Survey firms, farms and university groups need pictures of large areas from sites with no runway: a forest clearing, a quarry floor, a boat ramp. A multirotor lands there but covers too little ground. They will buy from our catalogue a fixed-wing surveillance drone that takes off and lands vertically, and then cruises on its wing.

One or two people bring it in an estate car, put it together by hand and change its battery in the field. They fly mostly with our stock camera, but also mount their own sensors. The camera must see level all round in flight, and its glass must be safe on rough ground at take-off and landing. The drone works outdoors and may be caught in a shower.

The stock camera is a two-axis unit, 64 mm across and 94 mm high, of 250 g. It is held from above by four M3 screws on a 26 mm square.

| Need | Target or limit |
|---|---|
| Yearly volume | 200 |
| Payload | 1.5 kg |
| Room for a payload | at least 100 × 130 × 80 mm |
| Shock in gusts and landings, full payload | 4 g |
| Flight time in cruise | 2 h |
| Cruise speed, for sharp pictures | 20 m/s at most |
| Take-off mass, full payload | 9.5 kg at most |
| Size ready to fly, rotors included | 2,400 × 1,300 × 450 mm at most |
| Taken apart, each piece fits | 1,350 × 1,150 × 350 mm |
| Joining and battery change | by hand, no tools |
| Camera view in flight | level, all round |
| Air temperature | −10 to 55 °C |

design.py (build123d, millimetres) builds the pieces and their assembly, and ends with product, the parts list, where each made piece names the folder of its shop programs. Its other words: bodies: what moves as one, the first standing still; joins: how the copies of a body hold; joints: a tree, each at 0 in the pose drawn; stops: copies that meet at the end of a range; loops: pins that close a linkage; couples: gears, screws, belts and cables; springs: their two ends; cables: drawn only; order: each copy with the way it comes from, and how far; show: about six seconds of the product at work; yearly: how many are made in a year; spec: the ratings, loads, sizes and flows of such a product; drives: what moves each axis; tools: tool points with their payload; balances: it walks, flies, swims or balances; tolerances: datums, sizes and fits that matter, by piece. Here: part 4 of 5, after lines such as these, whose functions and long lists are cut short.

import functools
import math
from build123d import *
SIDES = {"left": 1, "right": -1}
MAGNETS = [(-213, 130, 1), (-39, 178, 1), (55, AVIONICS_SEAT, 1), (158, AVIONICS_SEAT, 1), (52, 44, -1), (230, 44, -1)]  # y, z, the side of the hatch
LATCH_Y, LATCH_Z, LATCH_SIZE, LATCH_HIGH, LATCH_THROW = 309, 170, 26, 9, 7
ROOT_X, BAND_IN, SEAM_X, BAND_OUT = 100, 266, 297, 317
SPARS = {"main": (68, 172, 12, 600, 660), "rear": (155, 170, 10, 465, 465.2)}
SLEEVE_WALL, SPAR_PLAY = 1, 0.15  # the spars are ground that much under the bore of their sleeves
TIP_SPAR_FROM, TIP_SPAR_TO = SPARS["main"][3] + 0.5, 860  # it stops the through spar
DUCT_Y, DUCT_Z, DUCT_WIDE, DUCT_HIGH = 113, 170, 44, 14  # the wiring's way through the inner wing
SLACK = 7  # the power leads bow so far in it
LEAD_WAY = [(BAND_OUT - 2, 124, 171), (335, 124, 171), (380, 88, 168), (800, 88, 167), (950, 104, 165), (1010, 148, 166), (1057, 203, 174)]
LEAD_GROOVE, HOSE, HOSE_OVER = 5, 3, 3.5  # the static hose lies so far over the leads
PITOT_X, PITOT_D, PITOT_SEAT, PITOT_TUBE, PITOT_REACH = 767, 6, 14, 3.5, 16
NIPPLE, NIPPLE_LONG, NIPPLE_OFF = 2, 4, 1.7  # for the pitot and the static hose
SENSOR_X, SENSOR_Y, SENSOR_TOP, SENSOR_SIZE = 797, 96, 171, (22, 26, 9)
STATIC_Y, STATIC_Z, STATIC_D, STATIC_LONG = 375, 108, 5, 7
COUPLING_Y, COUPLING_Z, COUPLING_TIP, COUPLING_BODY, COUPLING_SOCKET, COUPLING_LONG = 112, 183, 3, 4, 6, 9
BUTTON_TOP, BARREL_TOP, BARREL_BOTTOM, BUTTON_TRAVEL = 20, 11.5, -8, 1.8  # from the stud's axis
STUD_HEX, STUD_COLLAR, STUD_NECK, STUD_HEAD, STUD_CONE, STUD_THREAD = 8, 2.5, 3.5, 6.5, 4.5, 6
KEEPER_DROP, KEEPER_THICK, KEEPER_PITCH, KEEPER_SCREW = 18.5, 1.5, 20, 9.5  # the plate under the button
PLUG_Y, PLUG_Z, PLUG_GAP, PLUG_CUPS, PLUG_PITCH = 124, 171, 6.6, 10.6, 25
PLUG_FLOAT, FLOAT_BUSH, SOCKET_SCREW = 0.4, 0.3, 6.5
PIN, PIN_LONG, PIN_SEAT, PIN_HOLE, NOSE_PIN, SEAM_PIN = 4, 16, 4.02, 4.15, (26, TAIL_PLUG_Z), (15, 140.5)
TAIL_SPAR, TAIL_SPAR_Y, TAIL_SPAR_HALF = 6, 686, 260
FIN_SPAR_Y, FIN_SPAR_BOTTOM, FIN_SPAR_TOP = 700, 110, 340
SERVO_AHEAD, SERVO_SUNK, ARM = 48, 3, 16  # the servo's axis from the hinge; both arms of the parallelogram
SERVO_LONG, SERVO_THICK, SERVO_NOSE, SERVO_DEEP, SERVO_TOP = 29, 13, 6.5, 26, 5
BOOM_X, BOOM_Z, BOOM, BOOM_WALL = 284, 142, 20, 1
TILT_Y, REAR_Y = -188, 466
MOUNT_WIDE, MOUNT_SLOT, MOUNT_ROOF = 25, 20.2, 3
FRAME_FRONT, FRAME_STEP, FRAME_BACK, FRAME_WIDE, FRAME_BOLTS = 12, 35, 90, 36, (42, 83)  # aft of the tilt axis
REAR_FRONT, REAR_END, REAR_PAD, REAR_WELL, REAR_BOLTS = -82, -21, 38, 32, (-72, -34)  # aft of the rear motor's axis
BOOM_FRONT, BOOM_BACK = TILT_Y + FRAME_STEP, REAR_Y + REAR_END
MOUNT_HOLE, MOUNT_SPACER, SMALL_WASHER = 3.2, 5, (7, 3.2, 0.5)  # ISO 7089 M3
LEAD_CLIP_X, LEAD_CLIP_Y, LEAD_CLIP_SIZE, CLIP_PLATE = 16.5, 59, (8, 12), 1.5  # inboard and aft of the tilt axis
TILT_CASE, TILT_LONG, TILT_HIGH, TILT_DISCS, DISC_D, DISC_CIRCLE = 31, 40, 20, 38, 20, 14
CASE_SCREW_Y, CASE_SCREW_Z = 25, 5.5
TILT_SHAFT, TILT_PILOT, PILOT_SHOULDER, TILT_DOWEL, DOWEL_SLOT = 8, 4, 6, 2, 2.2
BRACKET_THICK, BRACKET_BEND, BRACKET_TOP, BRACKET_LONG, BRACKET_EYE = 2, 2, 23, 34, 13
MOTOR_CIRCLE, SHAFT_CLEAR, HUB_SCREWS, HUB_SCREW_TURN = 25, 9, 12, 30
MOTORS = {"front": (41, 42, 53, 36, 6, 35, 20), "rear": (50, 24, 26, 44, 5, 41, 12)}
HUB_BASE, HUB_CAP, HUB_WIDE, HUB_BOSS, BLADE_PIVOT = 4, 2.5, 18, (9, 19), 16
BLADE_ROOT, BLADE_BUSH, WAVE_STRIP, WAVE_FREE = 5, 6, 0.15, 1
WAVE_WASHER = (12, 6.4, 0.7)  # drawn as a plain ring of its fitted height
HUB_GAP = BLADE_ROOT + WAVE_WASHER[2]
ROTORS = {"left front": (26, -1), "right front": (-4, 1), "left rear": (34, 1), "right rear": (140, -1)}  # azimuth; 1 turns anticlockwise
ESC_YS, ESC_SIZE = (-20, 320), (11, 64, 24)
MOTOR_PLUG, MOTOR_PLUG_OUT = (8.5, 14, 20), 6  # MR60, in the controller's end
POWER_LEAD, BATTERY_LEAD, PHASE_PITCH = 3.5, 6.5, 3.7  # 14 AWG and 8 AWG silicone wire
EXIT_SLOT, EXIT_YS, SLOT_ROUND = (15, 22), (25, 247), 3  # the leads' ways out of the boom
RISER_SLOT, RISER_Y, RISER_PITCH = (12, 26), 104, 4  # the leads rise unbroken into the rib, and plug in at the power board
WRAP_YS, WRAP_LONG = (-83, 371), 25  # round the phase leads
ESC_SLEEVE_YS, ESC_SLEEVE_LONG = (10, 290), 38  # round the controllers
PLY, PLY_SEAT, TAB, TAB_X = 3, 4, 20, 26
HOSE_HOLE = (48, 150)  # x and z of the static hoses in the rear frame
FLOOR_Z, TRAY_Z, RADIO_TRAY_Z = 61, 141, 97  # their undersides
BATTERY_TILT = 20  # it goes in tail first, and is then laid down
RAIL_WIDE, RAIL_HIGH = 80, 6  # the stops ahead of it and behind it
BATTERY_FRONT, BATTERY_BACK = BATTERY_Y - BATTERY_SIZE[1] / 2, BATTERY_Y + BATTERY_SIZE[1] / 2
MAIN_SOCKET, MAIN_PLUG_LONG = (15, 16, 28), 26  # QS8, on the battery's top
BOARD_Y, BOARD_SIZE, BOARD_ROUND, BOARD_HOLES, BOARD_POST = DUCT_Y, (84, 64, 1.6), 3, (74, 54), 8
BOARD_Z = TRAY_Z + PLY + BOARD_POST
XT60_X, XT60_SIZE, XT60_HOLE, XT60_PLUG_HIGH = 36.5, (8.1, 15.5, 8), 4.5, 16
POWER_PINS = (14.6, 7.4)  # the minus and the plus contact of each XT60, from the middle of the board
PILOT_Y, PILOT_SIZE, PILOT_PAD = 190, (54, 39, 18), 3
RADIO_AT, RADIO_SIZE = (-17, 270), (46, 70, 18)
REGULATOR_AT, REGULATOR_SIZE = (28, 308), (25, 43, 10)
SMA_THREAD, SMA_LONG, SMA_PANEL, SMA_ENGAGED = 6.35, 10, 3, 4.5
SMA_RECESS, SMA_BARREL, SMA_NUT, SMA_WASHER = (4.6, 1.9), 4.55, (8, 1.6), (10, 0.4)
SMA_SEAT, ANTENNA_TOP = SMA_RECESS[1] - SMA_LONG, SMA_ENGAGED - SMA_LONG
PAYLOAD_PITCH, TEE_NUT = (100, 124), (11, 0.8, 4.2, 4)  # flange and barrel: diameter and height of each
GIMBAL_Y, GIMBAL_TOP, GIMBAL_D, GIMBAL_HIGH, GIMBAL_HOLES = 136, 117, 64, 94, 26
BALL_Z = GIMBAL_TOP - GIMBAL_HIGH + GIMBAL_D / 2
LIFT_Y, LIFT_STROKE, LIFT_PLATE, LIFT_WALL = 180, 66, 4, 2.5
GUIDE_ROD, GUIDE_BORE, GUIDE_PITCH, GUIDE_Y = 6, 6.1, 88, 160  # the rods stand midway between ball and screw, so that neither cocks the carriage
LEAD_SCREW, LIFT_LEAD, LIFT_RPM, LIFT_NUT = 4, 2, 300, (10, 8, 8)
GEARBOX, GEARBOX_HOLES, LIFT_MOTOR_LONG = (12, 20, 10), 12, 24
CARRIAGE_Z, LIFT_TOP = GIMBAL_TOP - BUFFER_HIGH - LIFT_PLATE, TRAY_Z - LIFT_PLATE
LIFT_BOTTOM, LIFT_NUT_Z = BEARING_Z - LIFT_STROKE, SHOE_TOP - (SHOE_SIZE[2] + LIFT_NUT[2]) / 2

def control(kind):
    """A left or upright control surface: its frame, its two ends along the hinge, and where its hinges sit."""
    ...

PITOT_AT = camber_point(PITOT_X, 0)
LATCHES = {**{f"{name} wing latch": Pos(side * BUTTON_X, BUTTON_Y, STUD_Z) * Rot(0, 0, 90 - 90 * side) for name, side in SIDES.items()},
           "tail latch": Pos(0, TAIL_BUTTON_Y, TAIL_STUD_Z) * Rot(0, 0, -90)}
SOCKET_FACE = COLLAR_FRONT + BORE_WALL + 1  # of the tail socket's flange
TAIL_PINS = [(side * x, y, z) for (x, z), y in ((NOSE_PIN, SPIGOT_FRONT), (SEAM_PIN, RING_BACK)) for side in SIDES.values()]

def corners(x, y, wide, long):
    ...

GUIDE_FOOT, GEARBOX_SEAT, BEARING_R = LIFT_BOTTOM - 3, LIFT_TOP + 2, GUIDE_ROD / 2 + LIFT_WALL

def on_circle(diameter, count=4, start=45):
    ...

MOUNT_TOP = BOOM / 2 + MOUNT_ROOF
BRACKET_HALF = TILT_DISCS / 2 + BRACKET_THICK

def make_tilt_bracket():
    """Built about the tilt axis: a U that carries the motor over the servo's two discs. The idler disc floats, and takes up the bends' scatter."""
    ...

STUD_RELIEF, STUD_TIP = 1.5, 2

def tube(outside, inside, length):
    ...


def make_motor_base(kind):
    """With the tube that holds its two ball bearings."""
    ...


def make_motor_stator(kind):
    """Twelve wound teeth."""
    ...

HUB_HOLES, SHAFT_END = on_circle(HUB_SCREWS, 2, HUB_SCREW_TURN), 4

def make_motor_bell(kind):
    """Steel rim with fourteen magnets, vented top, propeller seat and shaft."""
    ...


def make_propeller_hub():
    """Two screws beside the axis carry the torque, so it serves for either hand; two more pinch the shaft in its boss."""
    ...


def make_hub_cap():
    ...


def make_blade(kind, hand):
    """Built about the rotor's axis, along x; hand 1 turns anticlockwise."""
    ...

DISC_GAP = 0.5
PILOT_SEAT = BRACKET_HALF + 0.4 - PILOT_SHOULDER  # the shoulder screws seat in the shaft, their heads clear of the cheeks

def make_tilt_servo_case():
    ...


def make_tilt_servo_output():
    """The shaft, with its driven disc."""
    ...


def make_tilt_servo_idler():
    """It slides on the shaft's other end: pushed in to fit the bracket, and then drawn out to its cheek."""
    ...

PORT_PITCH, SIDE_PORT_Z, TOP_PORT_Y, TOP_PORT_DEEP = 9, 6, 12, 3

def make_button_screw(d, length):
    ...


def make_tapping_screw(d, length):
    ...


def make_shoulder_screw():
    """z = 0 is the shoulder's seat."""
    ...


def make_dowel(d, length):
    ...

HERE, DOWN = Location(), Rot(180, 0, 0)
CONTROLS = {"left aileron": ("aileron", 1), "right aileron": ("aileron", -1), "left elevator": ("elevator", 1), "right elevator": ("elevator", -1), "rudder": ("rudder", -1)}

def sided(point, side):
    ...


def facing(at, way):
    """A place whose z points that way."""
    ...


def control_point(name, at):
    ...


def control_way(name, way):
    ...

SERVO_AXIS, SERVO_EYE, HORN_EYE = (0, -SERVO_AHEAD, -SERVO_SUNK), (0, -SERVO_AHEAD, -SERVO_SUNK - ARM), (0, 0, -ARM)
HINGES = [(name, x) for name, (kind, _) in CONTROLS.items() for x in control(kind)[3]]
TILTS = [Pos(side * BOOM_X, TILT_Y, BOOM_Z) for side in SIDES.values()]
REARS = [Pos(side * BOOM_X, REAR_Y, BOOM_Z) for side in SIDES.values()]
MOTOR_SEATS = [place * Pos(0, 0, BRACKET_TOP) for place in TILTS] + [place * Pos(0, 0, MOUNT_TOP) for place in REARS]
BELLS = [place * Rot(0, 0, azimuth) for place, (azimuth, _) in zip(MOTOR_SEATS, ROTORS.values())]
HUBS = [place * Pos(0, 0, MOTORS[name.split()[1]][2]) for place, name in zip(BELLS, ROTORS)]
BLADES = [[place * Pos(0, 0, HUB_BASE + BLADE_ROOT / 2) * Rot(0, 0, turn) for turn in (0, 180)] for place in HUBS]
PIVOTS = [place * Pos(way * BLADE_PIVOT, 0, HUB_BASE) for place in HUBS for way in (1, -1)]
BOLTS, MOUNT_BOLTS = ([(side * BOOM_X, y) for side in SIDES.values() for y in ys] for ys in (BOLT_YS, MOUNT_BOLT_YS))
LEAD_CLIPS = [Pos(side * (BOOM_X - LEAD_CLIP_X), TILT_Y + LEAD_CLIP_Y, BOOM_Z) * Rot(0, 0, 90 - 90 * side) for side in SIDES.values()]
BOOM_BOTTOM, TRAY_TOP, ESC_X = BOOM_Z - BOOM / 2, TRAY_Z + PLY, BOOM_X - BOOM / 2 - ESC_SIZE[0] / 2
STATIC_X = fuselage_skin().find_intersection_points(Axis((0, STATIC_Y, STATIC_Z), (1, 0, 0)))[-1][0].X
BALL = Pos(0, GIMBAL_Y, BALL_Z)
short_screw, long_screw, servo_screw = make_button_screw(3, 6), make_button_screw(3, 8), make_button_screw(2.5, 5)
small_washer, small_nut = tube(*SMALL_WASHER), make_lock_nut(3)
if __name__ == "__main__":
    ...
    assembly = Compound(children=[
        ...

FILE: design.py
        *[place * Pos(0, 0, MOUNT_TOP + CLIP_PLATE) * make_tapping_screw(2.9, 6.5) for place in LEAD_CLIPS],  # Clip screw
        *[place * Pos(0, y, MOUNT_TOP + CLIP_PLATE) * make_button_screw(3, 30) for place in TILTS for y in FRAME_BOLTS],  # Tilt frame bolt
        *[place * Pos(0, y, MOUNT_TOP) * make_button_screw(3, 30) for place in REARS for y in REAR_BOLTS],  # Rear mount bolt
        *[Pos(x, y, BOOM_BOTTOM) * tube(MOUNT_SPACER, MOUNT_HOLE, BOOM - BOOM_WALL) for x, y in MOUNT_BOLTS],  # Mount spacer
        *[Pos(x, y, BOOM_BOTTOM) * DOWN * small_washer for x, y in MOUNT_BOLTS],  # Mount washer
        *[Pos(x, y, BOOM_BOTTOM - SMALL_WASHER[2]) * DOWN * small_nut for x, y in MOUNT_BOLTS],  # Mount nut
        *[place * make_tilt_servo_case() for place in TILTS],  # Tilt servo
        *[place * make_tilt_servo_output() for place in TILTS],  # Tilt servo output
        *[place * make_tilt_servo_idler() for place in TILTS],  # Tilt servo idler
        *[place * Pos(0, CASE_SCREW_Y, MOUNT_TOP) * make_button_screw(2.5, 6) for place in TILTS],  # Servo top screw, thread lock
        *[place * facing((way * FRAME_WIDE / 2, CASE_SCREW_Y, z), (way, 0, 0)) * servo_screw for place in TILTS for way in (1, -1) for z in (CASE_SCREW_Z, -CASE_SCREW_Z)],  # Servo screw, thread lock
        *[place * make_tilt_bracket() for place in TILTS],  # Tilt bracket
        *[place * facing((way * BRACKET_HALF, y, z), (way, 0, 0)) * servo_screw for place in TILTS for way in (1, -1) for y, z in on_circle(DISC_CIRCLE)],  # Disc screw, thread lock
        *[place * facing((way * PILOT_SEAT, 0, 0), (way, 0, 0)) * make_shoulder_screw() for place in TILTS for way in (1, -1)],  # Pivot screw, thread lock
        *[place * facing((TILT_CASE / 2 + DISC_GAP, 0, -DISC_CIRCLE / 2), (1, 0, 0)) * make_dowel(TILT_DOWEL, 6) for place in TILTS],  # Tilt dowel
        *[place * make_motor_base("front") for place in MOTOR_SEATS[:2]],  # Front motor base
        *[place * make_motor_stator("front") for place in MOTOR_SEATS[:2]],  # Front motor stator
        *[place * make_motor_bell("front") for place in BELLS[:2]],  # Front motor bell
        *[place * make_motor_base("rear") for place in MOTOR_SEATS[2:]],  # Rear motor base
        *[place * make_motor_stator("rear") for place in MOTOR_SEATS[2:]],  # Rear motor stator
        *[place * make_motor_bell("rear") for place in BELLS[2:]],  # Rear motor bell
        *[place * Pos(x, y, -BRACKET_THICK) * DOWN * short_screw for place in MOTOR_SEATS[:2] for x, y in on_circle(MOTOR_CIRCLE)],  # Front motor screw, thread lock
        *[place * Pos(x, y, -MOUNT_ROOF) * DOWN * long_screw for place in MOTOR_SEATS[2:] for x, y in on_circle(MOTOR_CIRCLE)],  # Rear motor screw, thread lock
        *[place * make_propeller_hub() for place in HUBS],  # Propeller hub
        *[place * Pos(x, y, HUB_BASE) * long_screw for place in HUBS for x, y in HUB_HOLES],  # Hub screw, thread lock
        *[place * facing((0, way * (SHAFT_END / 2 + 8), HUB_BASE + BLADE_ROOT / 2), (0, way, 0)) * long_screw for place in HUBS for way in (1, -1)],  # Shaft screw, thread lock
        *[place * tube(BLADE_BUSH, 3.1, HUB_GAP) for place in PIVOTS],  # Blade bush
        *[place * Pos(0, 0, BLADE_ROOT) * tube(*WAVE_WASHER) for place in PIVOTS],  # Blade washer
        *[place * make_blade("front", -1) for place in BLADES[0]],  # Front propeller blade CW
        *[place * make_blade("front", 1) for place in BLADES[1]],  # Front propeller blade CCW
        *[place * make_blade("rear", 1) for place in BLADES[2]],  # Rear propeller blade CCW
        *[place * make_blade("rear", -1) for place in BLADES[3]],  # Rear propeller blade CW
        *[place * Pos(0, 0, HUB_BASE + HUB_GAP) * make_hub_cap() for place in HUBS],  # Hub cap
        *[place * Pos(0, 0, HUB_GAP + HUB_CAP) * make_button_screw(3, 12) for place in PIVOTS],  # Blade screw, thread lock
    ])


# ---------------------------------------------------------------- pieces

def copies(name, first, last=None):
    return [f"{name}-{k}" for k in range(first, (last or first) + 1)]


def nth(name, index, count=1):
    """The copies of one side, rotor or control, where each has that many."""
    return copies(name, index * count + 1, (index + 1) * count)


def made(material, finish, *names, **more):
    return {name: {"folder": name.lower().replace(" ", "_"), "material": material, "finish": finish, **more} for name in names}


def bought(what, material, finish, grams, **more):
    return {"bought": what, "material": material, "finish": finish, "grams": grams, **more}


def thread(d, start, end, male=False):
    return {"male": male, "d": d, "pitch": {2.5: 0.45, 3: 0.5, 4: 0.7, SMA_THREAD: 0.706}[d], "from": list(start), "to": list(end)}


def carbon(outside, inside, length, more=""):
    return bought(f"carbon fibre tube {outside:g} x {inside}, {length} long{more}", "carbon fibre", "black plastic", round(math.pi / 4 * (outside ** 2 - inside ** 2) * length * 0.00155))


def both(name):
    return [f"{side.title()} {name}" for side in SIDES]


def disc_threads(way):
    return [thread(2.5, (way * TILT_DISCS / 2, y, z), (way * (TILT_CASE / 2 + DISC_GAP), y, z)) for y, z in on_circle(DISC_CIRCLE)]


def motor(kind, what, grams):
    _, _, seat, _, high, _, _ = MOTORS[kind]
    return {f"{kind.title()} motor base": bought(what, "aluminium 7075", "black anodised", grams[0], threads=[thread(3, (x, y, 0), (x, y, high)) for x, y in on_circle(MOTOR_CIRCLE)]),
            f"{kind.title()} motor stator": bought(what, "copper on silicon steel", "copper", grams[1]),
            f"{kind.title()} motor bell": bought(what, "aluminium and steel", "black anodised", grams[2], threads=[thread(3, (x, y, seat), (x, y, seat - 4.5)) for x, y in HUB_HOLES])}


TILT_SERVO = "double-shaft digital servo 27 kg cm, 2.7 N m at 6 V, steel gears, ball bearings, floating idler disc, potentiometer"
SURFACE_SERVO = "digital servo 17 g, 0.34 N m at 6 V, metal gears, potentiometer"
GIMBAL = "two-axis camera gimbal 64 x 94, 20x zoom and thermal camera, brushless motors with encoders, slip ring, 12 V 6 W"
LIFT = f"N20 worm gear motor 6 V {LIFT_RPM} rpm with encoder and driver, lead screw Tr{LEAD_SCREW} x {LIFT_LEAD} and nut"
MAIN_CONNECTOR = "QS8-S anti-spark {}, 150 A lasting, 300 A peak"
HATCH_LATCH, HINGE_POINT = "hatch latch with sprung bolt", "pinned nylon hinge point 3 x 30"
BLACK, WHITE = "black plastic", "#f4f4f2 plastic"

PIECES = {
    **made("foam", WHITE, *both("fuselage shell"), "Battery hatch", "Avionics hatch", "Payload hatch", "Receiver lid", *both("tail shell"), *both("inner wing"),
           *both("outer wing"), *both("aileron"), *both("tailplane"), *both("elevator"), "Fin", "Rudder"),
    **made("foam", "dark grey plastic", "Belly pad"),
    **made("PET", "#38383a plastic", *both("wing guard"), "Tailplane guard", "Fin guard", flexible=True),
    **made("PET", WHITE, "Inner channel cover", "Outer channel cover", flexible=True),
    **made("PA12", "#2c2c2e plastic", *both("boom rib"), *both("root rib"), "Tail ring", "Tail spigot", "Antenna strut", "Fin clip", "Rudder root plate", "Control horn",
           "Lead clip", "Lift frame", "Lift carriage", "Lift shoe"),
    **made("PA12", WHITE, "Hatch coaming", "Hatch striker"),
    **made("plywood", "plywood", "Main frame", "Rear frame", "Aft frame", "Battery floor", "Battery stop", "Avionics tray", "Radio tray"),
    **made("aluminium 6061-T6", "black anodised", "Tilt frame", "Rear motor mount"),
    **made("aluminium 5052-H32", "black anodised", "Tilt bracket", "Gimbal hanger", "Keeper plate", "Clip plate"),
    **made("aluminium 6061-T6", "aluminium", "Latch button"),
    **made("stainless steel 303", "stainless steel", "Latch stud", threads=[thread(4, (0, 0, -STUD_RELIEF), (0, 0, -STUD_THREAD), True)]),
    **made("stainless steel 304", "stainless steel", "Latch spring"),
    **made("stainless spring steel 301", "stainless steel", "Pushrod"),
    **made("FR4", "green plastic", "Power board"),
    # The tubes come cut to length from their supplier, the booms drilled and slotted too
    **{f"{name.title()} spar": carbon(d - SPAR_PLAY, d - 2, 2 * half, ", ground +-0.03") for name, (_, _, d, half, _) in SPARS.items()},
    **{f"{name.title()} centre sleeve": carbon(d + 2 * SLEEVE_WALL, d, 2 * SEAM_X, ", bore +0.1/0, ends ground h9") for name, (_, _, d, _, _) in SPARS.items()},
    **{f"{name.title()} outer sleeve": carbon(d + 2 * SLEEVE_WALL, d, round(end - SEAM_X), ", bore +0.1/0, ends ground h9") for name, (_, _, d, _, end) in SPARS.items()},
    "Tip spar": carbon(SPARS["main"][2] - SPAR_PLAY, SPARS["main"][2] - 2, round(TIP_SPAR_TO - TIP_SPAR_FROM), ", ground +-0.03"),
    "Tailplane spar": carbon(TAIL_SPAR, TAIL_SPAR - 2, 2 * TAIL_SPAR_HALF),
    "Fin spar": carbon(TAIL_SPAR, TAIL_SPAR - 2, FIN_SPAR_TOP - FIN_SPAR_BOTTOM),
    **{name: bought(f"carbon fibre square tube 20 x 20 x 1, {BOOM_BACK - BOOM_FRONT} long, drilled {name.split()[0].lower()}-hand", "carbon fibre", BLACK, 68) for name in both("boom")},
    "Boom spacer": bought("round spacer for M4, 6 x 19", "stainless steel", "stainless steel", 2),
    "Boom limiter": bought("round spacer for M4, 6 x 12", "stainless steel", "stainless steel", 1.3),
    "Mount spacer": bought("round spacer for M3, 5 x 19", "stainless steel", "stainless steel", 1.7),
    "Exit grommet": bought("edge trim for a 1 mm wall, EPDM, 69 long", "rubber", "black rubber", 0.2),
    "Riser grommet": bought("edge trim for a 1 mm wall, EPDM, 71 long", "rubber", "black rubber", 0.2),
    # These two wrap round and close by hook and loop; they are drawn as rings
    "Boom sleeve": bought(f"hook-and-loop strap {WRAP_LONG} x 130", "fabric", "dark grey fabric", 2),
    "Controller sleeve": bought(f"hook-and-loop strap {ESC_SLEEVE_LONG} x 150, 120 C", "fabric", "dark grey fabric", 3),
    **motor("front", "brushless outrunner motor 3520, 500 KV, 55 A", (30, 105, 80)),
    **motor("rear", "brushless outrunner motor 4112, 450 KV, 45 A", (26, 76, 63)),
    "Propeller hub": bought("folding propeller hub 32, lower plate", "aluminium", "black anodised", 7,
                            threads=[thread(3, (x, 0, HUB_BASE), (x, 0, 0)) for x in (BLADE_PIVOT, -BLADE_PIVOT)]
                            + [thread(3, *((0, way * y / 2, HUB_BASE + BLADE_ROOT / 2) for y in (HUB_BOSS[1], SHAFT_END))) for way in (1, -1)]),
    "Blade bush": bought("folding propeller hub 32, pivot bush", "hardened stainless steel", "stainless steel", 0.9),
    "Blade washer": bought(f"wave spring washer {WAVE_WASHER[1]} x {WAVE_WASHER[0]} x {WAVE_STRIP}, three waves, {WAVE_FREE} high when free, 80 N/mm", "stainless spring steel 301", "stainless steel", 0.1),
    "Hub cap": bought("folding propeller hub 32, upper plate", "aluminium", "black anodised", 4),
    **{f"{kind} propeller blade {hand}": bought(f"folding propeller blade {size} inch, {hand}", "carbon-filled nylon", "#77787a plastic", grams)
       for kind, size, grams in (("Front", "14 x 8", 11), ("Rear", "15 x 5.5", 13)) for hand in ("CW", "CCW")},
    "Speed controller": bought("brushless speed controller 60 A, 6S, with servo supply 6 V 7 A and blocked-motor cut-off", "aluminium and circuit board", BLACK, 48),
    "Motor plug": bought("MR60 three-pole plug 60 A", "nylon and brass", BLACK, 4),
    "Tilt servo": bought(TILT_SERVO, "aluminium", "black anodised", 58,
                         threads=[thread(2.5, (way * TILT_CASE / 2, CASE_SCREW_Y, z), (way * (TILT_CASE / 2 - 5), CASE_SCREW_Y, z)) for way in (1, -1) for z in (CASE_SCREW_Z, -CASE_SCREW_Z)]
                         + [thread(2.5, (0, CASE_SCREW_Y, TILT_HIGH / 2), (0, CASE_SCREW_Y, TILT_HIGH / 2 - 5))]),
    "Tilt servo output": bought(TILT_SERVO, "steel and aluminium", "aluminium", 8,
                                threads=disc_threads(1) + [thread(3, (way * PILOT_SEAT, 0, 0), (way * (PILOT_SEAT - 9), 0, 0)) for way in (1, -1)]),
    "Tilt servo idler": bought(TILT_SERVO, "aluminium", "aluminium", 2, threads=disc_threads(-1)),
    "Pivot screw, thread lock": bought("shoulder screw 4 x 6, M3", "stainless steel", "stainless steel", 1.7, threads=[thread(3, (0, 0, 0), (0, 0, -7), True)]),
    "Surface servo": bought(SURFACE_SERVO, "pa6, glass-filled", BLACK, 16),
    "Servo arm": bought(SURFACE_SERVO, "pom", "white plastic", 1),
    "Hinge fork": bought(HINGE_POINT, "nylon", "white plastic", 0.15),
    "Hinge tongue": bought(HINGE_POINT, "nylon", "white plastic", 0.15),
    "Rod keeper": bought("push-on spring clip for 1.5 wire, 6 across", "stainless spring steel", "stainless steel", 0.05),
    "Gimbal base": bought(GIMBAL, "aluminium", "dark grey anodised", 70,
                          threads=[thread(3, (x, y, GIMBAL_TOP - BALL_Z), (x, y, GIMBAL_TOP - BALL_Z - 6)) for x, y in corners(0, 0, GIMBAL_HOLES, GIMBAL_HOLES)]),
    "Gimbal yoke": bought(GIMBAL, "aluminium", "dark grey anodised", 60),
    "Camera ball": bought(GIMBAL, "aluminium and glass", "black anodised", 120),
    "Gimbal buffer": bought("hollow damper ball for camera mounts, 0.9 N/mm", "silicone", "black rubber", 1),
    "Lift motor": bought(LIFT, "steel and brass", "zinc steel", 18, threads=[thread(2.5, (0, y, 0), (0, y, -4.5)) for y in (GEARBOX_HOLES / 2, -GEARBOX_HOLES / 2)]),
    "Lift spindle": bought(LIFT, "stainless steel", "stainless steel", 7),
    "Lift nut": bought(LIFT, "brass", "brass", 4),
    "Guide rod": bought(f"hard-anodised aluminium shaft {GUIDE_ROD} h8, {TRAY_Z - GUIDE_FOOT} long", "aluminium", "dark grey anodised", 8),
    "Board standoff": bought("hexagon standoff M3 x 8, female-female", "brass", "brass", 1.3, threads=[thread(3, (0, 0, 0), (0, 0, BOARD_POST))]),
    "Battery": bought("lithium-ion battery 6S1P of semi-solid pouch cells, 21.6 V 30 Ah, 150 A lasting, 300 A peak, with protection board and thermistor",
                      "lithium-ion cells", "#2a4f8f plastic", 2400),
    "Cross strap": bought("hook-and-loop strap 20 x 400", "fabric", "black fabric", 6),
    "Battery socket": bought(MAIN_CONNECTOR.format("socket"), "nylon and brass", BLACK, 22),
    "Battery plug": bought(MAIN_CONNECTOR.format("plug"), "nylon and brass", BLACK, 24),
    "Power socket": bought("XT60 upright board socket 60 A", "nylon and brass", "yellow plastic", 3),
    "Power plug": bought("XT60 angled plug 60 A", "nylon and brass", "yellow plastic", 4),
    "Payload nut": bought("tee nut M3 x 4, four prongs", "steel", "zinc steel", 0.7, threads=[thread(3, (0, 0, TEE_NUT[1]), (0, 0, -TEE_NUT[3]))]),
    "Autopilot": bought("autopilot with inertial sensors and barometer, 14 outputs, 5 V 2.5 W", "aluminium and circuit board", "dark grey plastic", 42),
    "Damping pad": bought("self-adhesive damping pad 3 mm", "foam", "grey plastic", 1),
    "Radio": bought("video and data radio module 2.4 GHz, 12 V 7 W", "aluminium and circuit board", "black anodised", 75),
    "Servo regulator": bought("switching regulator module 6 V 10 A", "circuit board", "blue plastic", 21),
    "Arming switch": bought("arming push button switch 12 mm", "pa6", "red plastic", 5),
    "Satellite receiver": bought("GNSS receiver module with compass, 5 V 0.5 W", "circuit board", BLACK, 26),
    "Airspeed sensor": bought("differential pressure sensor module, I2C, 5 V", "circuit board", BLACK, 4),
    "Pitot probe": bought(f"pitot probe {PITOT_TUBE} x {PITOT_REACH + PITOT_SEAT + NIPPLE_LONG}", "aluminium", "stainless steel", 2),
    "Pitot collar": bought("rubber collar for a 3.5 tube", "rubber", "black rubber", 0.1),
    "Static port": bought("flush static port 5 x 7, for 3 mm hose", "nylon", WHITE, 0.2),
    "Static nipple": bought("push-in air coupling 3 mm, nipple", "brass", "brass", 1),
    "Static socket": bought("push-in air coupling 3 mm, lip socket", "TPU", "white rubber", 0.4),
    "Tip light": bought("LED navigation light 5 V 1 W", "polycarbonate", BLACK, 3),
    "Antenna": bought("stub antenna 2.4 GHz, SMA", "TPU over brass", BLACK, 8, threads=[thread(SMA_THREAD, (0, 0, ANTENNA_TOP), (0, 0, -SMA_LONG - 2))]),
    "Antenna socket": bought("SMA bulkhead socket", "brass", "brass", 3, threads=[thread(SMA_THREAD, (0, 0, 0), (0, 0, -SMA_LONG), True)]),
    "Antenna nut": bought("SMA bulkhead nut 1/4-36 with toothed lock washer", "brass", "brass", 0.4, threads=[thread(SMA_THREAD, (0, 0, 0), (0, 0, SMA_WASHER[1] + SMA_NUT[1]))]),
    "Signal socket": bought("D-sub DE-9 socket, 5 A, float mount +-0.4", "steel and pbt", "zinc steel", 5),
    "Signal plug": bought("D-sub DE-9 plug, 5 A", "steel and pbt", "zinc steel", 5),
    "Hatch latch case": bought(HATCH_LATCH, "nylon", BLACK, 5),
    "Hatch latch bolt": bought(HATCH_LATCH, "nylon", "dark grey plastic", 1),
    **{name: {"bought": "MAGNET 10x3"} for name in ("Seat magnet", "Hatch magnet")},
    "Lift magnet": {"bought": "MAGNET 5x2"},
    **{name: {"bought": "ISO7380 M3x6", "finish": "stainless steel"} for name in ("Board screw, thread lock", "Gimbal screw, thread lock", "Front motor screw, thread lock")},
    **{name: {"bought": "ISO7380 M3x8", "finish": "stainless steel"} for name in ("Rear motor screw, thread lock", "Hub screw, thread lock", "Shaft screw, thread lock",
                                                                                  "Payload screw, thread lock")},
    **{name: {"bought": "ISO7380 M2.5x5", "finish": "stainless steel"} for name in ("Servo screw, thread lock", "Disc screw, thread lock", "Lift motor screw, thread lock")},
    **{name: {"bought": what, "finish": "stainless steel"}
       for name, what in (("Boom bolt", "ISO4762 M4x40"), ("Head washer", "ISO7089 M4"), ("Boom washer", "ISO7089 M4"), ("Boom nut", "ISO10511 M4"),
                          ("Tilt frame bolt", "ISO7380 M3x30"), ("Mount washer", "ISO7089 M3"), ("Mount nut", "ISO10511 M3"),
                          ("Payload washer", "ISO7089 M3"), ("Socket screw", f"TAPPING 2.2x{SOCKET_SCREW}"),
                          ("Blade screw, thread lock", "ISO7380 M3x12"), ("Servo top screw, thread lock", "ISO7380 M2.5x6"),
                          ("Keeper screw", f"TAPPING 2.2x{KEEPER_SCREW}"), ("Clip screw", "TAPPING 2.9x6.5"),
                          ("Tail pin", f"ISO2338 {PIN}x{PIN_LONG}"), ("Tilt dowel", f"ISO2338 {TILT_DOWEL}x6"))},
    "Rear mount bolt": {"bought": "ISO7380 M3x30", "finish": "blackened steel"},
    "Insert": {"bought": "INSERT M4x6"},
}

# ---------------------------------------------------------------- bodies, joints, joins and drives

# Hatches, battery, outer wings and tail come off by hand; they count with the airframe, as they do in flight
BODIES, JOINTS, LOOPS, JOINS, DRIVES, STOPS, SPRINGS = {"airframe": []}, [], [], [], [], [], []
SHELLS, TAIL_SHELLS = [f"{name}-1" for name in both("fuselage shell")], [f"{name}-1" for name in both("tail shell")]
FIXED_SURFACES = [f"{name}-1" for name in (*both("outer wing"), *both("tailplane"), "Fin")]
BLADE_NAMES = [copies(f"{name.split()[1].title()} propeller blade {'CCW' if hand > 0 else 'CW'}", 1, 2) for name, (_, hand) in ROTORS.items()]
RPM, TORQUES = {"front": 8500, "rear": 8000}, {"front": (0.65, 1.05), "rear": (0.55, 0.95)}


def hinge(name, on, members, at, axis, span=None):
    BODIES[name] = members
    JOINTS.append({"name": name, "type": "hinge", "on": on, "moves": name, "at": list(at), "axis": list(axis), **({"range": span} if span else {})})


def glue(copy, *others):
    JOINS.extend([copy, other, "glue"] for other in others)


def hinge_copies(name, half):
    return [f"Hinge {half}-{k + 1}" for k, (owner, _) in enumerate(HINGES) if owner == name]


def tilt_servo(index):
    return [f"Tilt servo{part}-{index + 1}" for part in ("", " output", " idler")]


def motor_parts(index):
    return [f"{'Front' if index < 2 else 'Rear'} motor {part}-{index % 2 + 1}" for part in ("base", "stator", "bell")]


for k, name in enumerate(SIDES):
    hinge(f"{name} tilt", "airframe", [*tilt_servo(k)[1:], *nth("Tilt bracket", k), *nth("Disc screw, thread lock", k, 8), *nth("Pivot screw, thread lock", k, 2), *nth("Tilt dowel", k),
                                       *nth("Front motor screw, thread lock", k, 4), *motor_parts(k)[:2]], TILTS[k].position, (1, 0, 0), [-10, 90])
    glue(*nth("Tilt servo output", k), *nth("Tilt dowel", k))  # with retaining compound, so that no pressing force goes through the servo
    DRIVES.append({"joint": f"{name} tilt", "by": nth("Tilt servo", k) + nth("Tilt servo output", k), "rated": 0.9, "peak": 2.7, "speed": 400, "brake": False})

for k, (name, (_, hand)) in enumerate(ROTORS.items()):
    side, kind = name.split()
    hinge(f"{name} rotor", f"{side} tilt" if kind == "front" else "airframe",
          [motor_parts(k)[2], *nth("Propeller hub", k), *BLADE_NAMES[k], *nth("Hub cap", k),
           *(copy for part in ("Hub screw, thread lock", "Shaft screw, thread lock", "Blade bush", "Blade washer", "Blade screw, thread lock") for copy in nth(part, k, 2))],
          MOTOR_SEATS[k].position, (0, 0, hand))
    DRIVES.append({"joint": f"{name} rotor", "by": motor_parts(k)[1:], "rated": TORQUES[kind][0], "peak": TORQUES[kind][1], "speed": 6 * RPM[kind], "brake": False})

for k, (name, (kind, _)) in enumerate(CONTROLS.items()):
    surface, throw = f"{name.capitalize()}-1", 25 if kind == "rudder" else 20
    axis = control_way(name, (1, 0, 0))
    hinge(name, "airframe", [surface, *nth("Control horn", k), *hinge_copies(name, "tongue"), *["Rudder root plate-2"] * (kind == "rudder")], control_point(name, (0, 0, 0)), axis, [-throw, throw])
    # Arm and rod follow the surface through its throw; the servo itself turns 60 degrees each way, not all round
    hinge(f"{name} servo", "airframe", nth("Servo arm", k), control_point(name, SERVO_AXIS), axis)
    hinge(f"{name} rod", f"{name} servo", nth("Pushrod", k) + nth("Rod keeper", k, 2), control_point(name, SERVO_EYE), axis)
    LOOPS.append({"between": [f"{name} rod", name], "at": list(control_point(name, HORN_EYE)), "axis": list(axis)})
    DRIVES.append({"joint": name, "by": nth("Surface servo", k) + nth("Servo arm", k), "rated": 0.12, "peak": 0.34, "speed": 430, "brake": False})
    glue(surface, *nth("Control horn", k), *hinge_copies(name, "tongue"))
    glue(FIXED_SURFACES[k], *nth("Surface servo", k), *hinge_copies(name, "fork"))
    JOINS.extend([keeper, f"Pushrod-{k + 1}", "clamp"] for keeper in nth("Rod keeper", k, 2))

# The autopilot lowers the camera after take-off, in 7 s, and raises it before landing; the worm holds it without power
BODIES["camera lift"] = ["Lift carriage-1", "Lift shoe-1", "Lift nut-1", *copies("Lift magnet", 1, 4), *copies("Gimbal buffer", 1, 4), "Gimbal hanger-1",
                         *copies("Gimbal screw, thread lock", 1, 4), "Gimbal base-1"]
JOINTS.append({"name": "camera lift", "type": "slide", "on": "airframe", "moves": "camera lift", "at": [0, LIFT_Y, LIFT_NUT_Z], "axis": [0, 0, -1],
               "range": [0, LIFT_STROKE], "lifted": True})
STOPS += [{"joint": "camera lift", "at": end, "between": ["Lift carriage-1", "Lift frame-1"]} for end in (0, LIFT_STROKE)]
hinge("lift spindle", "airframe", ["Lift spindle-1"], (0, LIFT_Y, LIFT_TOP), (0, 0, 1))
COUPLES = [{"follows": "lift spindle", "drive": "camera lift", "ratio": 360 / LIFT_LEAD, "between": ["Lift spindle-1", "Lift nut-1"], "unit": True}]
# 0.015 N m lasting and 0.05 at the stall, through a screw of 30% efficiency
DRIVES.append({"joint": "camera lift", "by": ["Lift motor-1", "Lift spindle-1"], "rated": 14, "peak": 47, "speed": LIFT_LEAD * LIFT_RPM / 60, "brake": False})
glue("Lift shoe-1", "Lift nut-1", *copies("Lift magnet", 1, 2))
glue("Lift carriage-1", *copies("Lift magnet", 3, 4))
JOINS += [[f"Lift magnet-{k}", f"Lift magnet-{k + 2}", "magnet"] for k in (1, 2)]
JOINS += [[nut, "Avionics tray-1", "press"] for nut in copies("Payload nut", 1, 4)]
glue("Lift frame-1", *copies("Guide rod", 1, 2))  # with the carriage on them, which sets them in line
JOINS += [[buffer, plate, "snap"] for buffer in copies("Gimbal buffer", 1, 4) for plate in ("Lift carriage-1", "Gimbal hanger-1")]

hinge("camera pan", "camera lift", ["Gimbal yoke-1"], BALL.position, (0, 0, 1), [-180, 180])
hinge("camera pitch", "camera pan", ["Camera ball-1"], BALL.position, (1, 0, 0), [-45, 135])
DRIVES += [{"joint": joint, "by": by, "rated": 0.03, "peak": 0.06, "speed": 120, "brake": False}
           for joint, by in (("camera pan", ["Gimbal base-1", "Gimbal yoke-1"]), ("camera pitch", ["Gimbal yoke-1", "Camera ball-1"]))]

BODIES["hatch bolt"] = ["Hatch latch bolt-1"]
JOINTS.append({"name": "hatch bolt", "type": "slide", "on": "airframe", "moves": "hatch bolt", "at": [0, LATCH_Y, LATCH_Z + 4.5], "axis": [0, 1, 0], "range": [0, LATCH_THROW],
               "holds_by": ["Hatch latch case-1", "Hatch latch bolt-1"]})

for n, ((latch, place), guide, seat) in enumerate(zip(LATCHES.items(), (*both("root rib"), "Tail ring"), (*both("boom rib"), "Tail spigot")), 1):
    x, y, z = place.position
    BODIES[latch] = [f"Latch button-{n}"]
    JOINTS.append({"name": latch, "type": "slide", "on": "airframe", "moves": latch, "at": [x, y, z], "axis": [0, 0, -1], "range": [0, BUTTON_TRAVEL]})
    STOPS += [{"joint": latch, "at": 0, "between": [f"Latch button-{n}", f"{guide}-1"]}, {"joint": latch, "at": BUTTON_TRAVEL, "between": [f"Latch button-{n}", f"Keeper plate-{n}"]}]
    SPRINGS.append({"copy": f"Latch spring-{n}", "from": ["airframe", [x, y, z - KEEPER_DROP]], "to": [latch, [x, y, z + BARREL_BOTTOM]]})
    JOINS.append([f"Insert-{n}", f"{seat}-1", "press"])  # knurled, and melted in hot

for k, name in enumerate(SIDES):
    n, title = k + 1, name.title()
    centre, outer = ["Main centre sleeve-1", "Rear centre sleeve-1"], [f"Main outer sleeve-{n}", f"Rear outer sleeve-{n}"]
    glue(SHELLS[k], "Main frame-1", "Rear frame-1", "Aft frame-1", "Battery floor-1", "Avionics tray-1", "Radio tray-1", "Tail ring-1", "Hatch latch case-1", "Hatch coaming-1", *centre,
         *copies("Belly pad", 1, 2), *copies("Seat magnet", 1, len(MAGNETS)), *copies("Satellite receiver", 1, 2), "Receiver lid-1", f"Static port-{n}")
    glue(f"{title} inner wing-1", SHELLS[k], f"{title} boom rib-1", *centre, f"Inner channel cover-{n}")
    glue(f"{title} boom rib-1", *centre, f"Static nipple-{n}", *nth("Boom limiter", k, 2))
    glue(f"{title} root rib-1", *outer, f"Signal plug-{n}", f"Static socket-{n}")
    glue(f"{title} outer wing-1", f"{title} root rib-1", *outer, f"{title} wing guard-1", f"Pitot probe-{n}", f"Airspeed sensor-{n}", f"Tip light-{n}", f"Outer channel cover-{n}")
    glue(f"Tip spar-{n}", outer[0], f"{title} outer wing-1")
    glue(f"Pitot probe-{n}", f"Pitot collar-{n}")
    # Each speed controller is bedded on silicone that bears 200 C, and a sleeve is wrapped round it and the boom
    glue(f"{title} boom-1", f"Riser grommet-{n}", *nth("Mount spacer", k, 4), *(copy for part in ("Boom spacer", "Exit grommet", "Speed controller") for copy in nth(part, k, 2)))
    JOINS += [[copy, f"{title} boom-1", "tie"] for part in ("Boom sleeve", "Controller sleeve") for copy in nth(part, k, 2)]
    glue(TAIL_SHELLS[k], "Tail spigot-1", "Tailplane spar-1", "Fin spar-1", "Fin-1", f"{title} tailplane-1")
    glue(f"{title} tailplane-1", "Tailplane spar-1", f"Tailplane guard-{n}")

glue(*SHELLS)
glue(*TAIL_SHELLS)
glue(SHELLS[0], "Antenna strut-1")
glue("Battery-1", "Battery socket-1")
glue("Battery floor-1", *copies("Battery stop", 1, 2))
glue(SHELLS[1], "Arming switch-1")
glue("Main frame-1", "Battery floor-1", "Avionics tray-1")
glue("Rear frame-1", "Avionics tray-1", "Radio tray-1")
glue("Radio tray-1", "Aft frame-1")
# Radio, regulator, pad, autopilot, the satellite receivers and the rear one's lid are on double-sided tape, and peel off
glue("Radio tray-1", "Radio-1", "Servo regulator-1")
glue("Damping pad-1", "Avionics tray-1", "Autopilot-1")
glue("Battery hatch-1", *copies("Hatch magnet", 1, 2))
glue("Avionics hatch-1", "Hatch striker-1", *copies("Hatch magnet", 3, 4))
glue("Payload hatch-1", *copies("Hatch magnet", 5, 6))
glue("Tail spigot-1", "Signal plug-3", *copies("Tail pin", 1, len(TAIL_PINS)))
glue("Fin-1", "Fin spar-1", "Fin guard-1", "Rudder root plate-1")
glue("Fin clip-1", "Fin-1", TAIL_SHELLS[0])
glue("Rudder-1", "Rudder root plate-2")
JOINS += [[f"Seat magnet-{k}", f"Hatch magnet-{k}", "magnet"] for k in range(1, len(MAGNETS) + 1)]
JOINS += [[socket, "Power board-1", "solder"] for socket in copies("Power socket", 1, 4)]
# Plugs are held by their sprung contacts, and pulled by hand
JOINS.append(["Battery plug-1", "Battery socket-1", "press"])
JOINS += [[f"{plug}-{n}", f"{socket}-{n}", "press"] for plug, socket in (("Power plug", "Power socket"), ("Motor plug", "Speed controller")) for n in range(1, 5)]
JOINS.append(["Cross strap-1", "Battery-1", "tie"])  # closed by hook and loop, and drawn as a ring

# ---------------------------------------------------------------- order of assembly

UP, UNDER, AFT, FORE, LEFT, RIGHT = (0, 0, 1), (0, 0, -1), (0, 1, 0), (0, -1, 0), (1, 0, 0), (-1, 0, 0)


def put(what, way=None, travel=30, **more):
    step = {"put": [what] if isinstance(what, str) else list(what), **more}
    return {**step, "from": list(way), "travel": travel} if way else step


def group(name, *steps):
    return {"group": name, "steps": list(steps)}


def control_steps(name):
    """Hinges and horn go into the surface; then servo, surface, rod and keepers onto its wing."""
    k, way = list(CONTROLS).index(name), lambda *local: tuple(control_way(name, local))
    points = [put(pair, way(*FORE), 20) for pair in zip(hinge_copies(name, "fork"), hinge_copies(name, "tongue"))]
    plate = [put("Rudder root plate-2", LEFT, 20)] * (name == "rudder")
    return [put(nth("Surface servo", k) + nth("Servo arm", k), way(*UNDER)),
            group(name, put(f"{name.capitalize()}-1"), put(nth("Control horn", k), way(*UNDER), 15), *plate, *points), put(f"@{name}", way(*AFT), 70),
            put(nth("Pushrod", k), way(*LEFT), 10), put(nth("Rod keeper", k, 2), way(*RIGHT), 6)]


def boom_steps(name):
    """A boom is wired and tested on the bench; as it rises into its saddle, its leads are drawn through the wing's duct, which is then filmed over."""
    k, inboard, title = list(SIDES).index(name), (-SIDES[name], 0, 0), name.title()
    discs, cases, pivots = nth("Disc screw, thread lock", k, 8), nth("Servo screw, thread lock", k, 4), nth("Pivot screw, thread lock", k, 2)
    front_plug, rear_plug = nth("Motor plug", k, 2)
    return [group(f"{name} nacelle", put(nth("Tilt bracket", k)), put(motor_parts(k), UP), put(nth("Front motor screw, thread lock", k, 4), UNDER, 10)),
            group(f"{name} boom", put(f"{title} boom-1"), put(nth("Boom spacer", k, 2) + nth("Mount spacer", k, 4), UNDER, 25),
                  put(nth("Exit grommet", k, 2), inboard, 5), put(nth("Riser grommet", k), UP, 5), put(nth("Speed controller", k, 2), inboard, 15),
                  put(nth("Tilt frame", k) + nth("Rear motor mount", k), UP), put(nth("Clip plate", k), UP, 10),
                  put(nth("Tilt frame bolt", k, 2) + nth("Rear mount bolt", k, 2), UP, 35), put(nth("Mount washer", k, 4), UNDER, 10), put(nth("Mount nut", k, 4), UNDER, 10),
                  put(tilt_servo(k), FORE), put(cases[:2], LEFT, 8), put(cases[2:], RIGHT, 8), put(nth("Servo top screw, thread lock", k), UP, 10),
                  put(nth("Tilt dowel", k), LEFT, 10), put(f"@{name} nacelle", UP, 40), put(pivots[0], LEFT, 15), put(pivots[1], RIGHT, 15),
                  put(discs[:4], LEFT, 8), put(discs[4:], RIGHT, 8), put(nth("Lead clip", k), inboard, 12), put(nth("Clip screw", k), UP, 10),
                  put(motor_parts(k + 2), UP), put(nth("Rear motor screw, thread lock", k, 4), UNDER), put(front_plug, FORE, 15), put(rear_plug, AFT, 15),
                  *[put(copy, in_place="wound") for part in ("Controller sleeve", "Boom sleeve") for copy in nth(part, k, 2)]),
            put(f"@{name} boom", UNDER, 100), put(nth("Head washer", k, 2), UP, 35), put(nth("Boom bolt", k, 2), UP, 75),
            put(nth("Boom washer", k, 2), UNDER, 10), put(nth("Boom nut", k, 2), UNDER, 10), put(nth("Inner channel cover", k), UNDER, 10)]


def keeper_steps(n):
    return [put(f"Latch spring-{n}", UNDER, 15), put(f"Keeper plate-{n}", UNDER, 10), put(nth("Keeper screw", n - 1, 2), UNDER, 12)]


def inner_wing_steps(name):
    """The rib's socket and nipple come with their loom and hose, which are laid in the duct and pushed through into the fuselage."""
    n, out, inward, title = list(SIDES).index(name) + 1, (SIDES[name], 0, 0), (-SIDES[name], 0, 0), name.title()
    return [put(f"{title} inner wing-1", UP, 40),
            group(f"{name} boom rib", put(f"{title} boom rib-1"), put(f"Insert-{n}", inward), put(nth("Boom limiter", n - 1, 2), UNDER, 25),
                  put([f"Latch stud-{n}", f"Signal socket-{n}", f"Static nipple-{n}"], out, 20), put(nth("Socket screw", n - 1, 2), out, 12)),
            put(f"@{name} boom rib", out, 40)]


def outer_wing_steps(name):
    k, out, inward, title = list(SIDES).index(name), (SIDES[name], 0, 0), (-SIDES[name], 0, 0), name.title()
    n = k + 1
    return [group(f"{name} root rib", put(f"{title} root rib-1"), put([f"Signal plug-{n}", f"Static socket-{n}"], inward, 20), put(f"Latch button-{n}", UNDER, 45), *keeper_steps(n)),
            group(f"{name} spar", put(f"Main outer sleeve-{n}"), put(f"Tip spar-{n}", out, 70)),
            group(f"{name} wing", put(f"{title} outer wing-1"), put(f"@{name} spar", UNDER), put([f"Rear outer sleeve-{n}", f"Airspeed sensor-{n}"], UNDER), put(f"@{name} root rib", inward),
                  put(f"{title} wing guard-1", FORE, 90), put(f"Pitot probe-{n}", FORE, 25), put(f"Pitot collar-{n}", FORE, 20), put(f"Tip light-{n}", out, 15),
                  put(f"Outer channel cover-{n}", UNDER, 10), *control_steps(f"{name} aileron"))]


def wing_joining(name, aircraft):
    """The spars slide into the wing's sleeves while its latch button is down."""
    return [put(f"@{name} wing"), put(f"@{aircraft}", (-SIDES[name], 0, 0), 320, aside={f"Latch button-{list(SIDES).index(name) + 1}": [0, 0, -BUTTON_TRAVEL]})]


def propeller_steps(k):
    across_hub = HUBS[k].y_axis.direction
    return [put(nth("Propeller hub", k), UP, 12), put(nth("Hub screw, thread lock", k, 2), UP, 15),
            *[put(copy, across_hub * way, 10) for copy, way in zip(nth("Shaft screw, thread lock", k, 2), (1, -1))],
            put(nth("Blade bush", k, 2), UP, 10), put(BLADE_NAMES[k], UP, 10), put(nth("Blade washer", k, 2), UP, 10),
            put(nth("Hub cap", k), UP, 10), put(nth("Blade screw, thread lock", k, 2), UP, 15)]


CENTRE_SECTION = [
    group("frame", put("Battery floor-1"), *[put(f"{name}-1", AFT, 10) for name in ("Main frame", "Avionics tray", "Rear frame", "Radio tray", "Aft frame")],
          put([*copies("Battery stop", 1, 2), *copies("Payload nut", 1, 4)], UP, 10),
          put(copies("Board standoff", 1, 4), UP, 10), put(copies("Board screw, thread lock", 1, 4), UNDER, 10),
          put(["Radio-1", "Servo regulator-1", "Damping pad-1"], UP, 80), put("Autopilot-1", UP)),
    group("tail ring", put("Tail ring-1"), put("Signal socket-3", AFT, 65), put(copies("Socket screw", 5, 6), AFT, 60),
          put("Latch button-3", path=[[0, 0, -40], [0, 30, 0]]), *keeper_steps(3)),
    put(SHELLS[0]), put(copies("Seat magnet", 1, len(MAGNETS)), RIGHT, 70),
    put("@frame", RIGHT, 80), put("@tail ring", RIGHT, 70), put(SHELLS[1], RIGHT, 80), put(["Arming switch-1", "Static port-2"], RIGHT, 20), put("Static port-1", LEFT, 20),
    put(copies("Belly pad", 1, 2), UNDER), put(["Hatch latch case-1", "Hatch latch bolt-1"], UP, 15), put("Hatch coaming-1", UP),
    group("antenna", put("Antenna strut-1"), put("Antenna socket-1", UP, 15), put("Antenna nut-1", UNDER, 35), put("Antenna-1", UNDER)), put("@antenna", LEFT, 15),
    put(["Main centre sleeve-1", "Rear centre sleeve-1"], LEFT, 420),
    *[step for name in SIDES for step in inner_wing_steps(name)],
    put(["Main spar-1", "Rear spar-1"], LEFT, 920),
]
ORDER = [
    group("centre section", *CENTRE_SECTION),
    *[step for name in SIDES for step in outer_wing_steps(name)],
    group("centre and left wing", *wing_joining("left", "centre section")), *wing_joining("right", "centre and left wing"),
    *[step for name in SIDES for step in boom_steps(name)],
    group("tail spigot", put("Tail spigot-1"), put("Insert-3", AFT), put(["Latch stud-3", "Signal plug-3", *copies("Tail pin", 1, len(TAIL_PINS))], FORE, 12)),
    group("fin", put("Fin-1"), put(["Fin spar-1", "Rudder root plate-1"], RIGHT, 20), put("Fin clip-1", LEFT, 10), put("Fin guard-1", FORE, 40), *control_steps("rudder")),
    *[group(f"{name} tailplane", put(f"{name.title()} tailplane-1"), put(f"Tailplane guard-{k + 1}", FORE, 40), *control_steps(f"{name} elevator")) for k, name in enumerate(SIDES)],
    group("tail", put(TAIL_SHELLS[0]), put("@tail spigot", RIGHT, 50), put(TAIL_SHELLS[1], RIGHT, 50), put("@fin", UP, 50), put("Tailplane spar-1", LEFT, 320),
          put("@left tailplane", LEFT, 230), put("@right tailplane", RIGHT, 230)),
    put("@tail", AFT, 55, aside={"Latch button-3": [0, 0, -BUTTON_TRAVEL]}),
    group("camera", put("Lift carriage-1"), put(copies("Lift magnet", 3, 4), UNDER, 15), put(copies("Gimbal buffer", 1, 4), UP, 10), put("Gimbal hanger-1", UP, 10),
          put(["Gimbal base-1", "Gimbal yoke-1", "Camera ball-1"], UNDER), put(copies("Gimbal screw, thread lock", 1, 4), UP, 10)),
    group("lift shoe", put("Lift shoe-1"), put(copies("Lift magnet", 1, 2), UP, 10)),
    group("lift drive", put(["Lift motor-1", "Lift spindle-1", "Lift nut-1"]), put("@lift shoe", AFT, 15)),
    group("lift", put("Lift frame-1"), put("@lift drive", FORE, 40), put(copies("Lift motor screw, thread lock", 1, 2), UP, 10),
          put("@camera", FORE, 40), put(copies("Guide rod", 1, 2), UP, 110)),
    put("@lift", UNDER, 150), put(copies("Payload washer", 1, 4), UNDER, 130), put(copies("Payload screw, thread lock", 1, 4), UNDER, 135),
    # The board comes with the battery's leads and plug, which go ahead of it through the main frame
    group("power board", put("Power board-1"), put(copies("Power socket", 1, 4), UP, 10)),
    put("@power board", UP, 50), put(copies("Board screw, thread lock", 5, 8), UP, 50), put(copies("Power plug", 1, 4), UP, 40),
    put("Satellite receiver-1", path=[[0, 50, 0], [0, 0, 90]]), put("Satellite receiver-2", UP), put("Receiver lid-1", UP, 15),
    group("battery", put("Battery-1"), put("Battery socket-1", UP, 20)),
    put("@battery", Vector(FORE).rotate(Axis.X, -BATTERY_TILT), 260, turn={"at": [0, BATTERY_BACK, FLOOR_Z + PLY + RAIL_HIGH], "axis": LEFT, "angle": -BATTERY_TILT}),
    put("Cross strap-1", in_place="threaded"), put("Battery plug-1", path=[[0, MAIN_SOCKET[1], 0], [0, 0, 70]]),
    group("battery hatch", put("Battery hatch-1"), put(copies("Hatch magnet", 1, 2), UNDER, 20)), put("@battery hatch", UP, 50),
    group("avionics hatch", put("Avionics hatch-1"), put([*copies("Hatch magnet", 3, 4), "Hatch striker-1"], UNDER, 12)),
    put("@avionics hatch", UP, aside={"Hatch latch bolt-1": [0, LATCH_THROW, 0]}),
    group("payload hatch", put("Payload hatch-1"), put(copies("Hatch magnet", 5, 6), UP, 10)), put("@payload hatch", UNDER, 60),
    *[step for k in range(len(ROTORS)) for step in propeller_steps(k)],
]


# ---------------------------------------------------------------- wiring

def run(d, body, route, side):
    """Points and directions along these corners, each rounded to over three diameters."""
    points = [sided(point, side) for point in route]
    ways = [(b - a).normalized() for a, b in zip(points, points[1:])]
    through = [(points[0], ways[0])]
    for corner, before, after in zip(points[1:], ways, ways[1:]):
        cut = max(3.2 * d * math.tan(math.radians(before.get_angle(after)) / 2), 1.5)
        through += [(corner - before * cut, before), (corner + after * cut, after)]
    return [[body, [round(v, 2) for v in point], [round(v, 3) for v in way]] for point, way in [*through, (points[-1], ways[-1])]]


def cable(d, colour, *route, side=1, onward=None):
    """onward: the body to which the lead goes on after a free span, and its route there."""
    return {"d": d, "finish": f"{colour} rubber", "through": run(d, "airframe", route, side) + (run(d, *onward, side) if onward else [])}


BOARD_TOP, PILOT_Z = BOARD_Z + BOARD_SIZE[2], TRAY_TOP + PILOT_PAD + SIDE_PORT_Z
RADIO_Z, RADIO_FRONT, RADIO_BACK = RADIO_TRAY_Z + PLY + 10, RADIO_AT[1] - RADIO_SIZE[1] / 2, RADIO_AT[1] + RADIO_SIZE[1] / 2
REGULATOR_Z, REGULATOR_FRONT = RADIO_TRAY_Z + PLY + 6, REGULATOR_AT[1] - REGULATOR_SIZE[1] / 2
SOCKET_X, PLUG_X, TAIL_PLUG_Y = SEAM_X - PLUG_GAP / 2 - PLUG_CUPS, SEAM_X + PLUG_GAP / 2 + PLUG_CUPS, SOCKET_FACE + PLUG_GAP + PLUG_CUPS
LOW, HIGH, LANE_X, FAR_LANE_X = BOOM_Z - 4.2, BOOM_Z + 4.4, BOOM_X - 4.8, BOOM_X + 6  # lanes in the boom
POWER_X, SIGNAL_X, POWER_Z, SIGNAL_Z = BOOM_X - 2.5, BOOM_X + 3, 166.5, 171  # where the leads rise from the boom, and how high they lie in the wing
PHASE_X = BOOM_X - MOUNT_WIDE / 2 - PHASE_PITCH / 2


def side_port(k, x, side=1):
    """From the autopilot's k-th side socket, counted from the front, out to x."""
    y = PILOT_Y + (k - 1.5) * PORT_PITCH
    return [(side * (PILOT_SIZE[0] / 2 - 0.8), y, PILOT_Z), (side * x, y, PILOT_Z)]


def top_port(k):
    """From one of the autopilot's top sockets, up and aft over the rear frame."""
    x, y = k * PORT_PITCH, PILOT_Y + TOP_PORT_Y
    return [(x, y, TRAY_TOP + PILOT_PAD + PILOT_SIZE[2] - TOP_PORT_DEEP), (x, y, 173.4), (x, 226, 173.4)]


def to_controller(kind, z, lane=LANE_X):
    """Along the boom, out through its slot and into a speed controller."""
    way, slot, middle = (-1, EXIT_YS[0], ESC_YS[0]) if kind == "front" else (1, EXIT_YS[1], ESC_YS[1])
    return [(lane, slot - way * (LANE_X - ESC_X + 0.8 * (lane - LANE_X) - 2), z), (ESC_X, slot + way * 8, z), (ESC_X, middle - way * ESC_SIZE[1] / 2, z)]


def servo_terminal(name, out):
    """Under a surface servo's case, that far from it, as on the left."""
    return tuple(control(CONTROLS[name][0])[0].from_local_coords((-SERVO_TOP - SERVO_DEEP - out, -SERVO_AHEAD - 6 - 6 * (name == "rudder"), -SERVO_SUNK)))


def into_duct(x, y):
    """Forward beside the power board, and up into the wing between its plugs."""
    return [(x, y, PILOT_Z), (76, y, SIGNAL_Z), (120, y, SIGNAL_Z)]


def boom_cables(name):
    """From the power board and the autopilot through the wing into the boom; and the three phase leads of each motor."""
    lead, leads, plug_z = functools.partial(cable, side=SIDES[name]), [], BOARD_TOP + XT60_SIZE[2] + XT60_PLUG_HIGH - 4

    def signal(k, z):
        """The k-th of the boom's three signal leads, counted from the middle one, down to that height in the boom."""
        x, y, riser = 47 + 2.1 * k, DUCT_Y - 2.5 + 2.1 * k, RISER_Y + 2.2 * k
        return [*(Vector(point) + (0, 2.1 * k, 0) for point in side_port(0, x)), *into_duct(x, y), (250, riser, SIGNAL_Z), (SIGNAL_X, riser, SIGNAL_Z), (SIGNAL_X, riser, z)]

    for kind, way in (("front", -1), ("rear", 1)):
        for colour, pin, out, z in zip(("black", "red"), POWER_PINS, (2, 1), (BOOM_Z, LOW)):
            y, riser = DUCT_Y + way * pin, RISER_Y + way * out * RISER_PITCH
            bowed = (y + riser) / 2 + way * SLACK
            leads.append(lead(POWER_LEAD, colour, (XT60_X + XT60_SIZE[0] / 2, y, plug_z), (50, y, plug_z), (72, y, POWER_Z), (110, y, POWER_Z), (145, bowed, POWER_Z), (215, bowed, POWER_Z),
                              (255, riser, POWER_Z), (POWER_X, riser, POWER_Z), (POWER_X, riser, z), (POWER_X, RISER_Y + way * 26, z), (LANE_X, RISER_Y + way * 42, z),
                              *to_controller(kind, z)))
        leads.append(lead(2, "white", *signal(way, HIGH - 1), (SIGNAL_X, RISER_Y + way * 14, HIGH - 1), (FAR_LANE_X, RISER_Y + way * 36, HIGH), *to_controller(kind, HIGH, FAR_LANE_X)))
    floor, servo_back = BOOM_BOTTOM + 3.3, TILT_Y + TILT_LONG - TILT_HIGH / 2
    leads.append(lead(2, "orange", *signal(0, floor), (SIGNAL_X, RISER_Y - 14, floor), (FAR_LANE_X + 1, RISER_Y - 36, floor), (FAR_LANE_X + 1, servo_back, floor)))
    # The tilt servo's 6 V pair leaves the front controller's rear end, and turns forward in the boom
    supply_x, supply_z, turn_y = ESC_X + POWER_LEAD, BOOM_Z - 2, EXIT_YS[0] - 4.5
    leads.append(lead(2, "red", (supply_x, ESC_YS[0] + ESC_SIZE[1] / 2, supply_z), (supply_x, turn_y, supply_z), (FAR_LANE_X, turn_y, supply_z), (FAR_LANE_X, servo_back, supply_z)))
    reach, front_z, rear_z = ESC_SIZE[1] / 2 + MOTOR_PLUG_OUT, BOOM_Z + BRACKET_TOP + 3, BOOM_Z + MOUNT_TOP + 2.5
    for off in (-PHASE_PITCH, 0, PHASE_PITCH):
        z, y, slant = BOOM_Z + off, TILT_Y + off, off * math.sqrt(0.5)
        leads += [lead(POWER_LEAD, "black", (PHASE_X, ESC_YS[0] - reach, z), (PHASE_X, -139 - 0.2 * off, z), (256, -155 - 0.2 * off, z - 16), (256, -168, z - 16),
                       onward=(f"{name} tilt", [(254.5, y, front_z - 13), (254.5, y, front_z), (BOOM_X - MOTORS["front"][3] / 2, y, front_z)])),
                  lead(POWER_LEAD, "black", (PHASE_X, ESC_YS[1] + reach, z), (PHASE_X, 400 - 2 * off, z), (254 + 1.8 * slant, REAR_Y - 30 - 1.8 * slant, rear_z),
                       (BOOM_X - 15.6 + slant, REAR_Y - 15.6 - slant, rear_z))]
    return leads


def air_hoses(name):
    """From the probe to its sensor, and from the static port through the wing joint to the sensor's other side."""
    hose = functools.partial(cable, HOSE, "white", side=SIDES[name])
    port_x, port_z, nipple_y = SENSOR_X - SENSOR_SIZE[0] / 2 - NIPPLE_LONG, SENSOR_TOP - SENSOR_SIZE[2] + 2, PITOT_AT.Y + PITOT_SEAT + NIPPLE_LONG
    (_, groove_y, groove_z), behind, (hole_x, hole_z) = LEAD_WAY[2], DUCT_Y + DUCT_WIDE / 2 - 3, HOSE_HOLE
    return [hose((PITOT_X, nipple_y, PITOT_AT.Z), (PITOT_X, nipple_y + 4, PITOT_AT.Z), (PITOT_X, SPARS["main"][0] - 10, port_z), (PITOT_X, SENSOR_Y - NIPPLE_OFF, port_z),
                 (port_x, SENSOR_Y - NIPPLE_OFF, port_z)),
            hose((STATIC_X - STATIC_LONG - NIPPLE_LONG, STATIC_Y, STATIC_Z), (34, STATIC_Y, STATIC_Z), (34, 335, 130), (hole_x, 235, hole_z), (hole_x, 205, hole_z), (57, 185, 148),
                 (57, behind, 152), (76, behind, 172), (200, behind, 176), (250, COUPLING_Y, 179), (270, COUPLING_Y, 180), (280, COUPLING_Y, COUPLING_Z),
                 (SEAM_X - COUPLING_LONG + 2 - NIPPLE_LONG, COUPLING_Y, COUPLING_Z)),
            hose((SEAM_X + COUPLING_LONG + NIPPLE_LONG, COUPLING_Y, COUPLING_Z), (326, COUPLING_Y, COUPLING_Z), (365, groove_y, groove_z + HOSE_OVER), (715, groove_y, groove_z + HOSE_OVER),
                 (750, SENSOR_Y + NIPPLE_OFF, port_z), (port_x, SENSOR_Y + NIPPLE_OFF, port_z))]
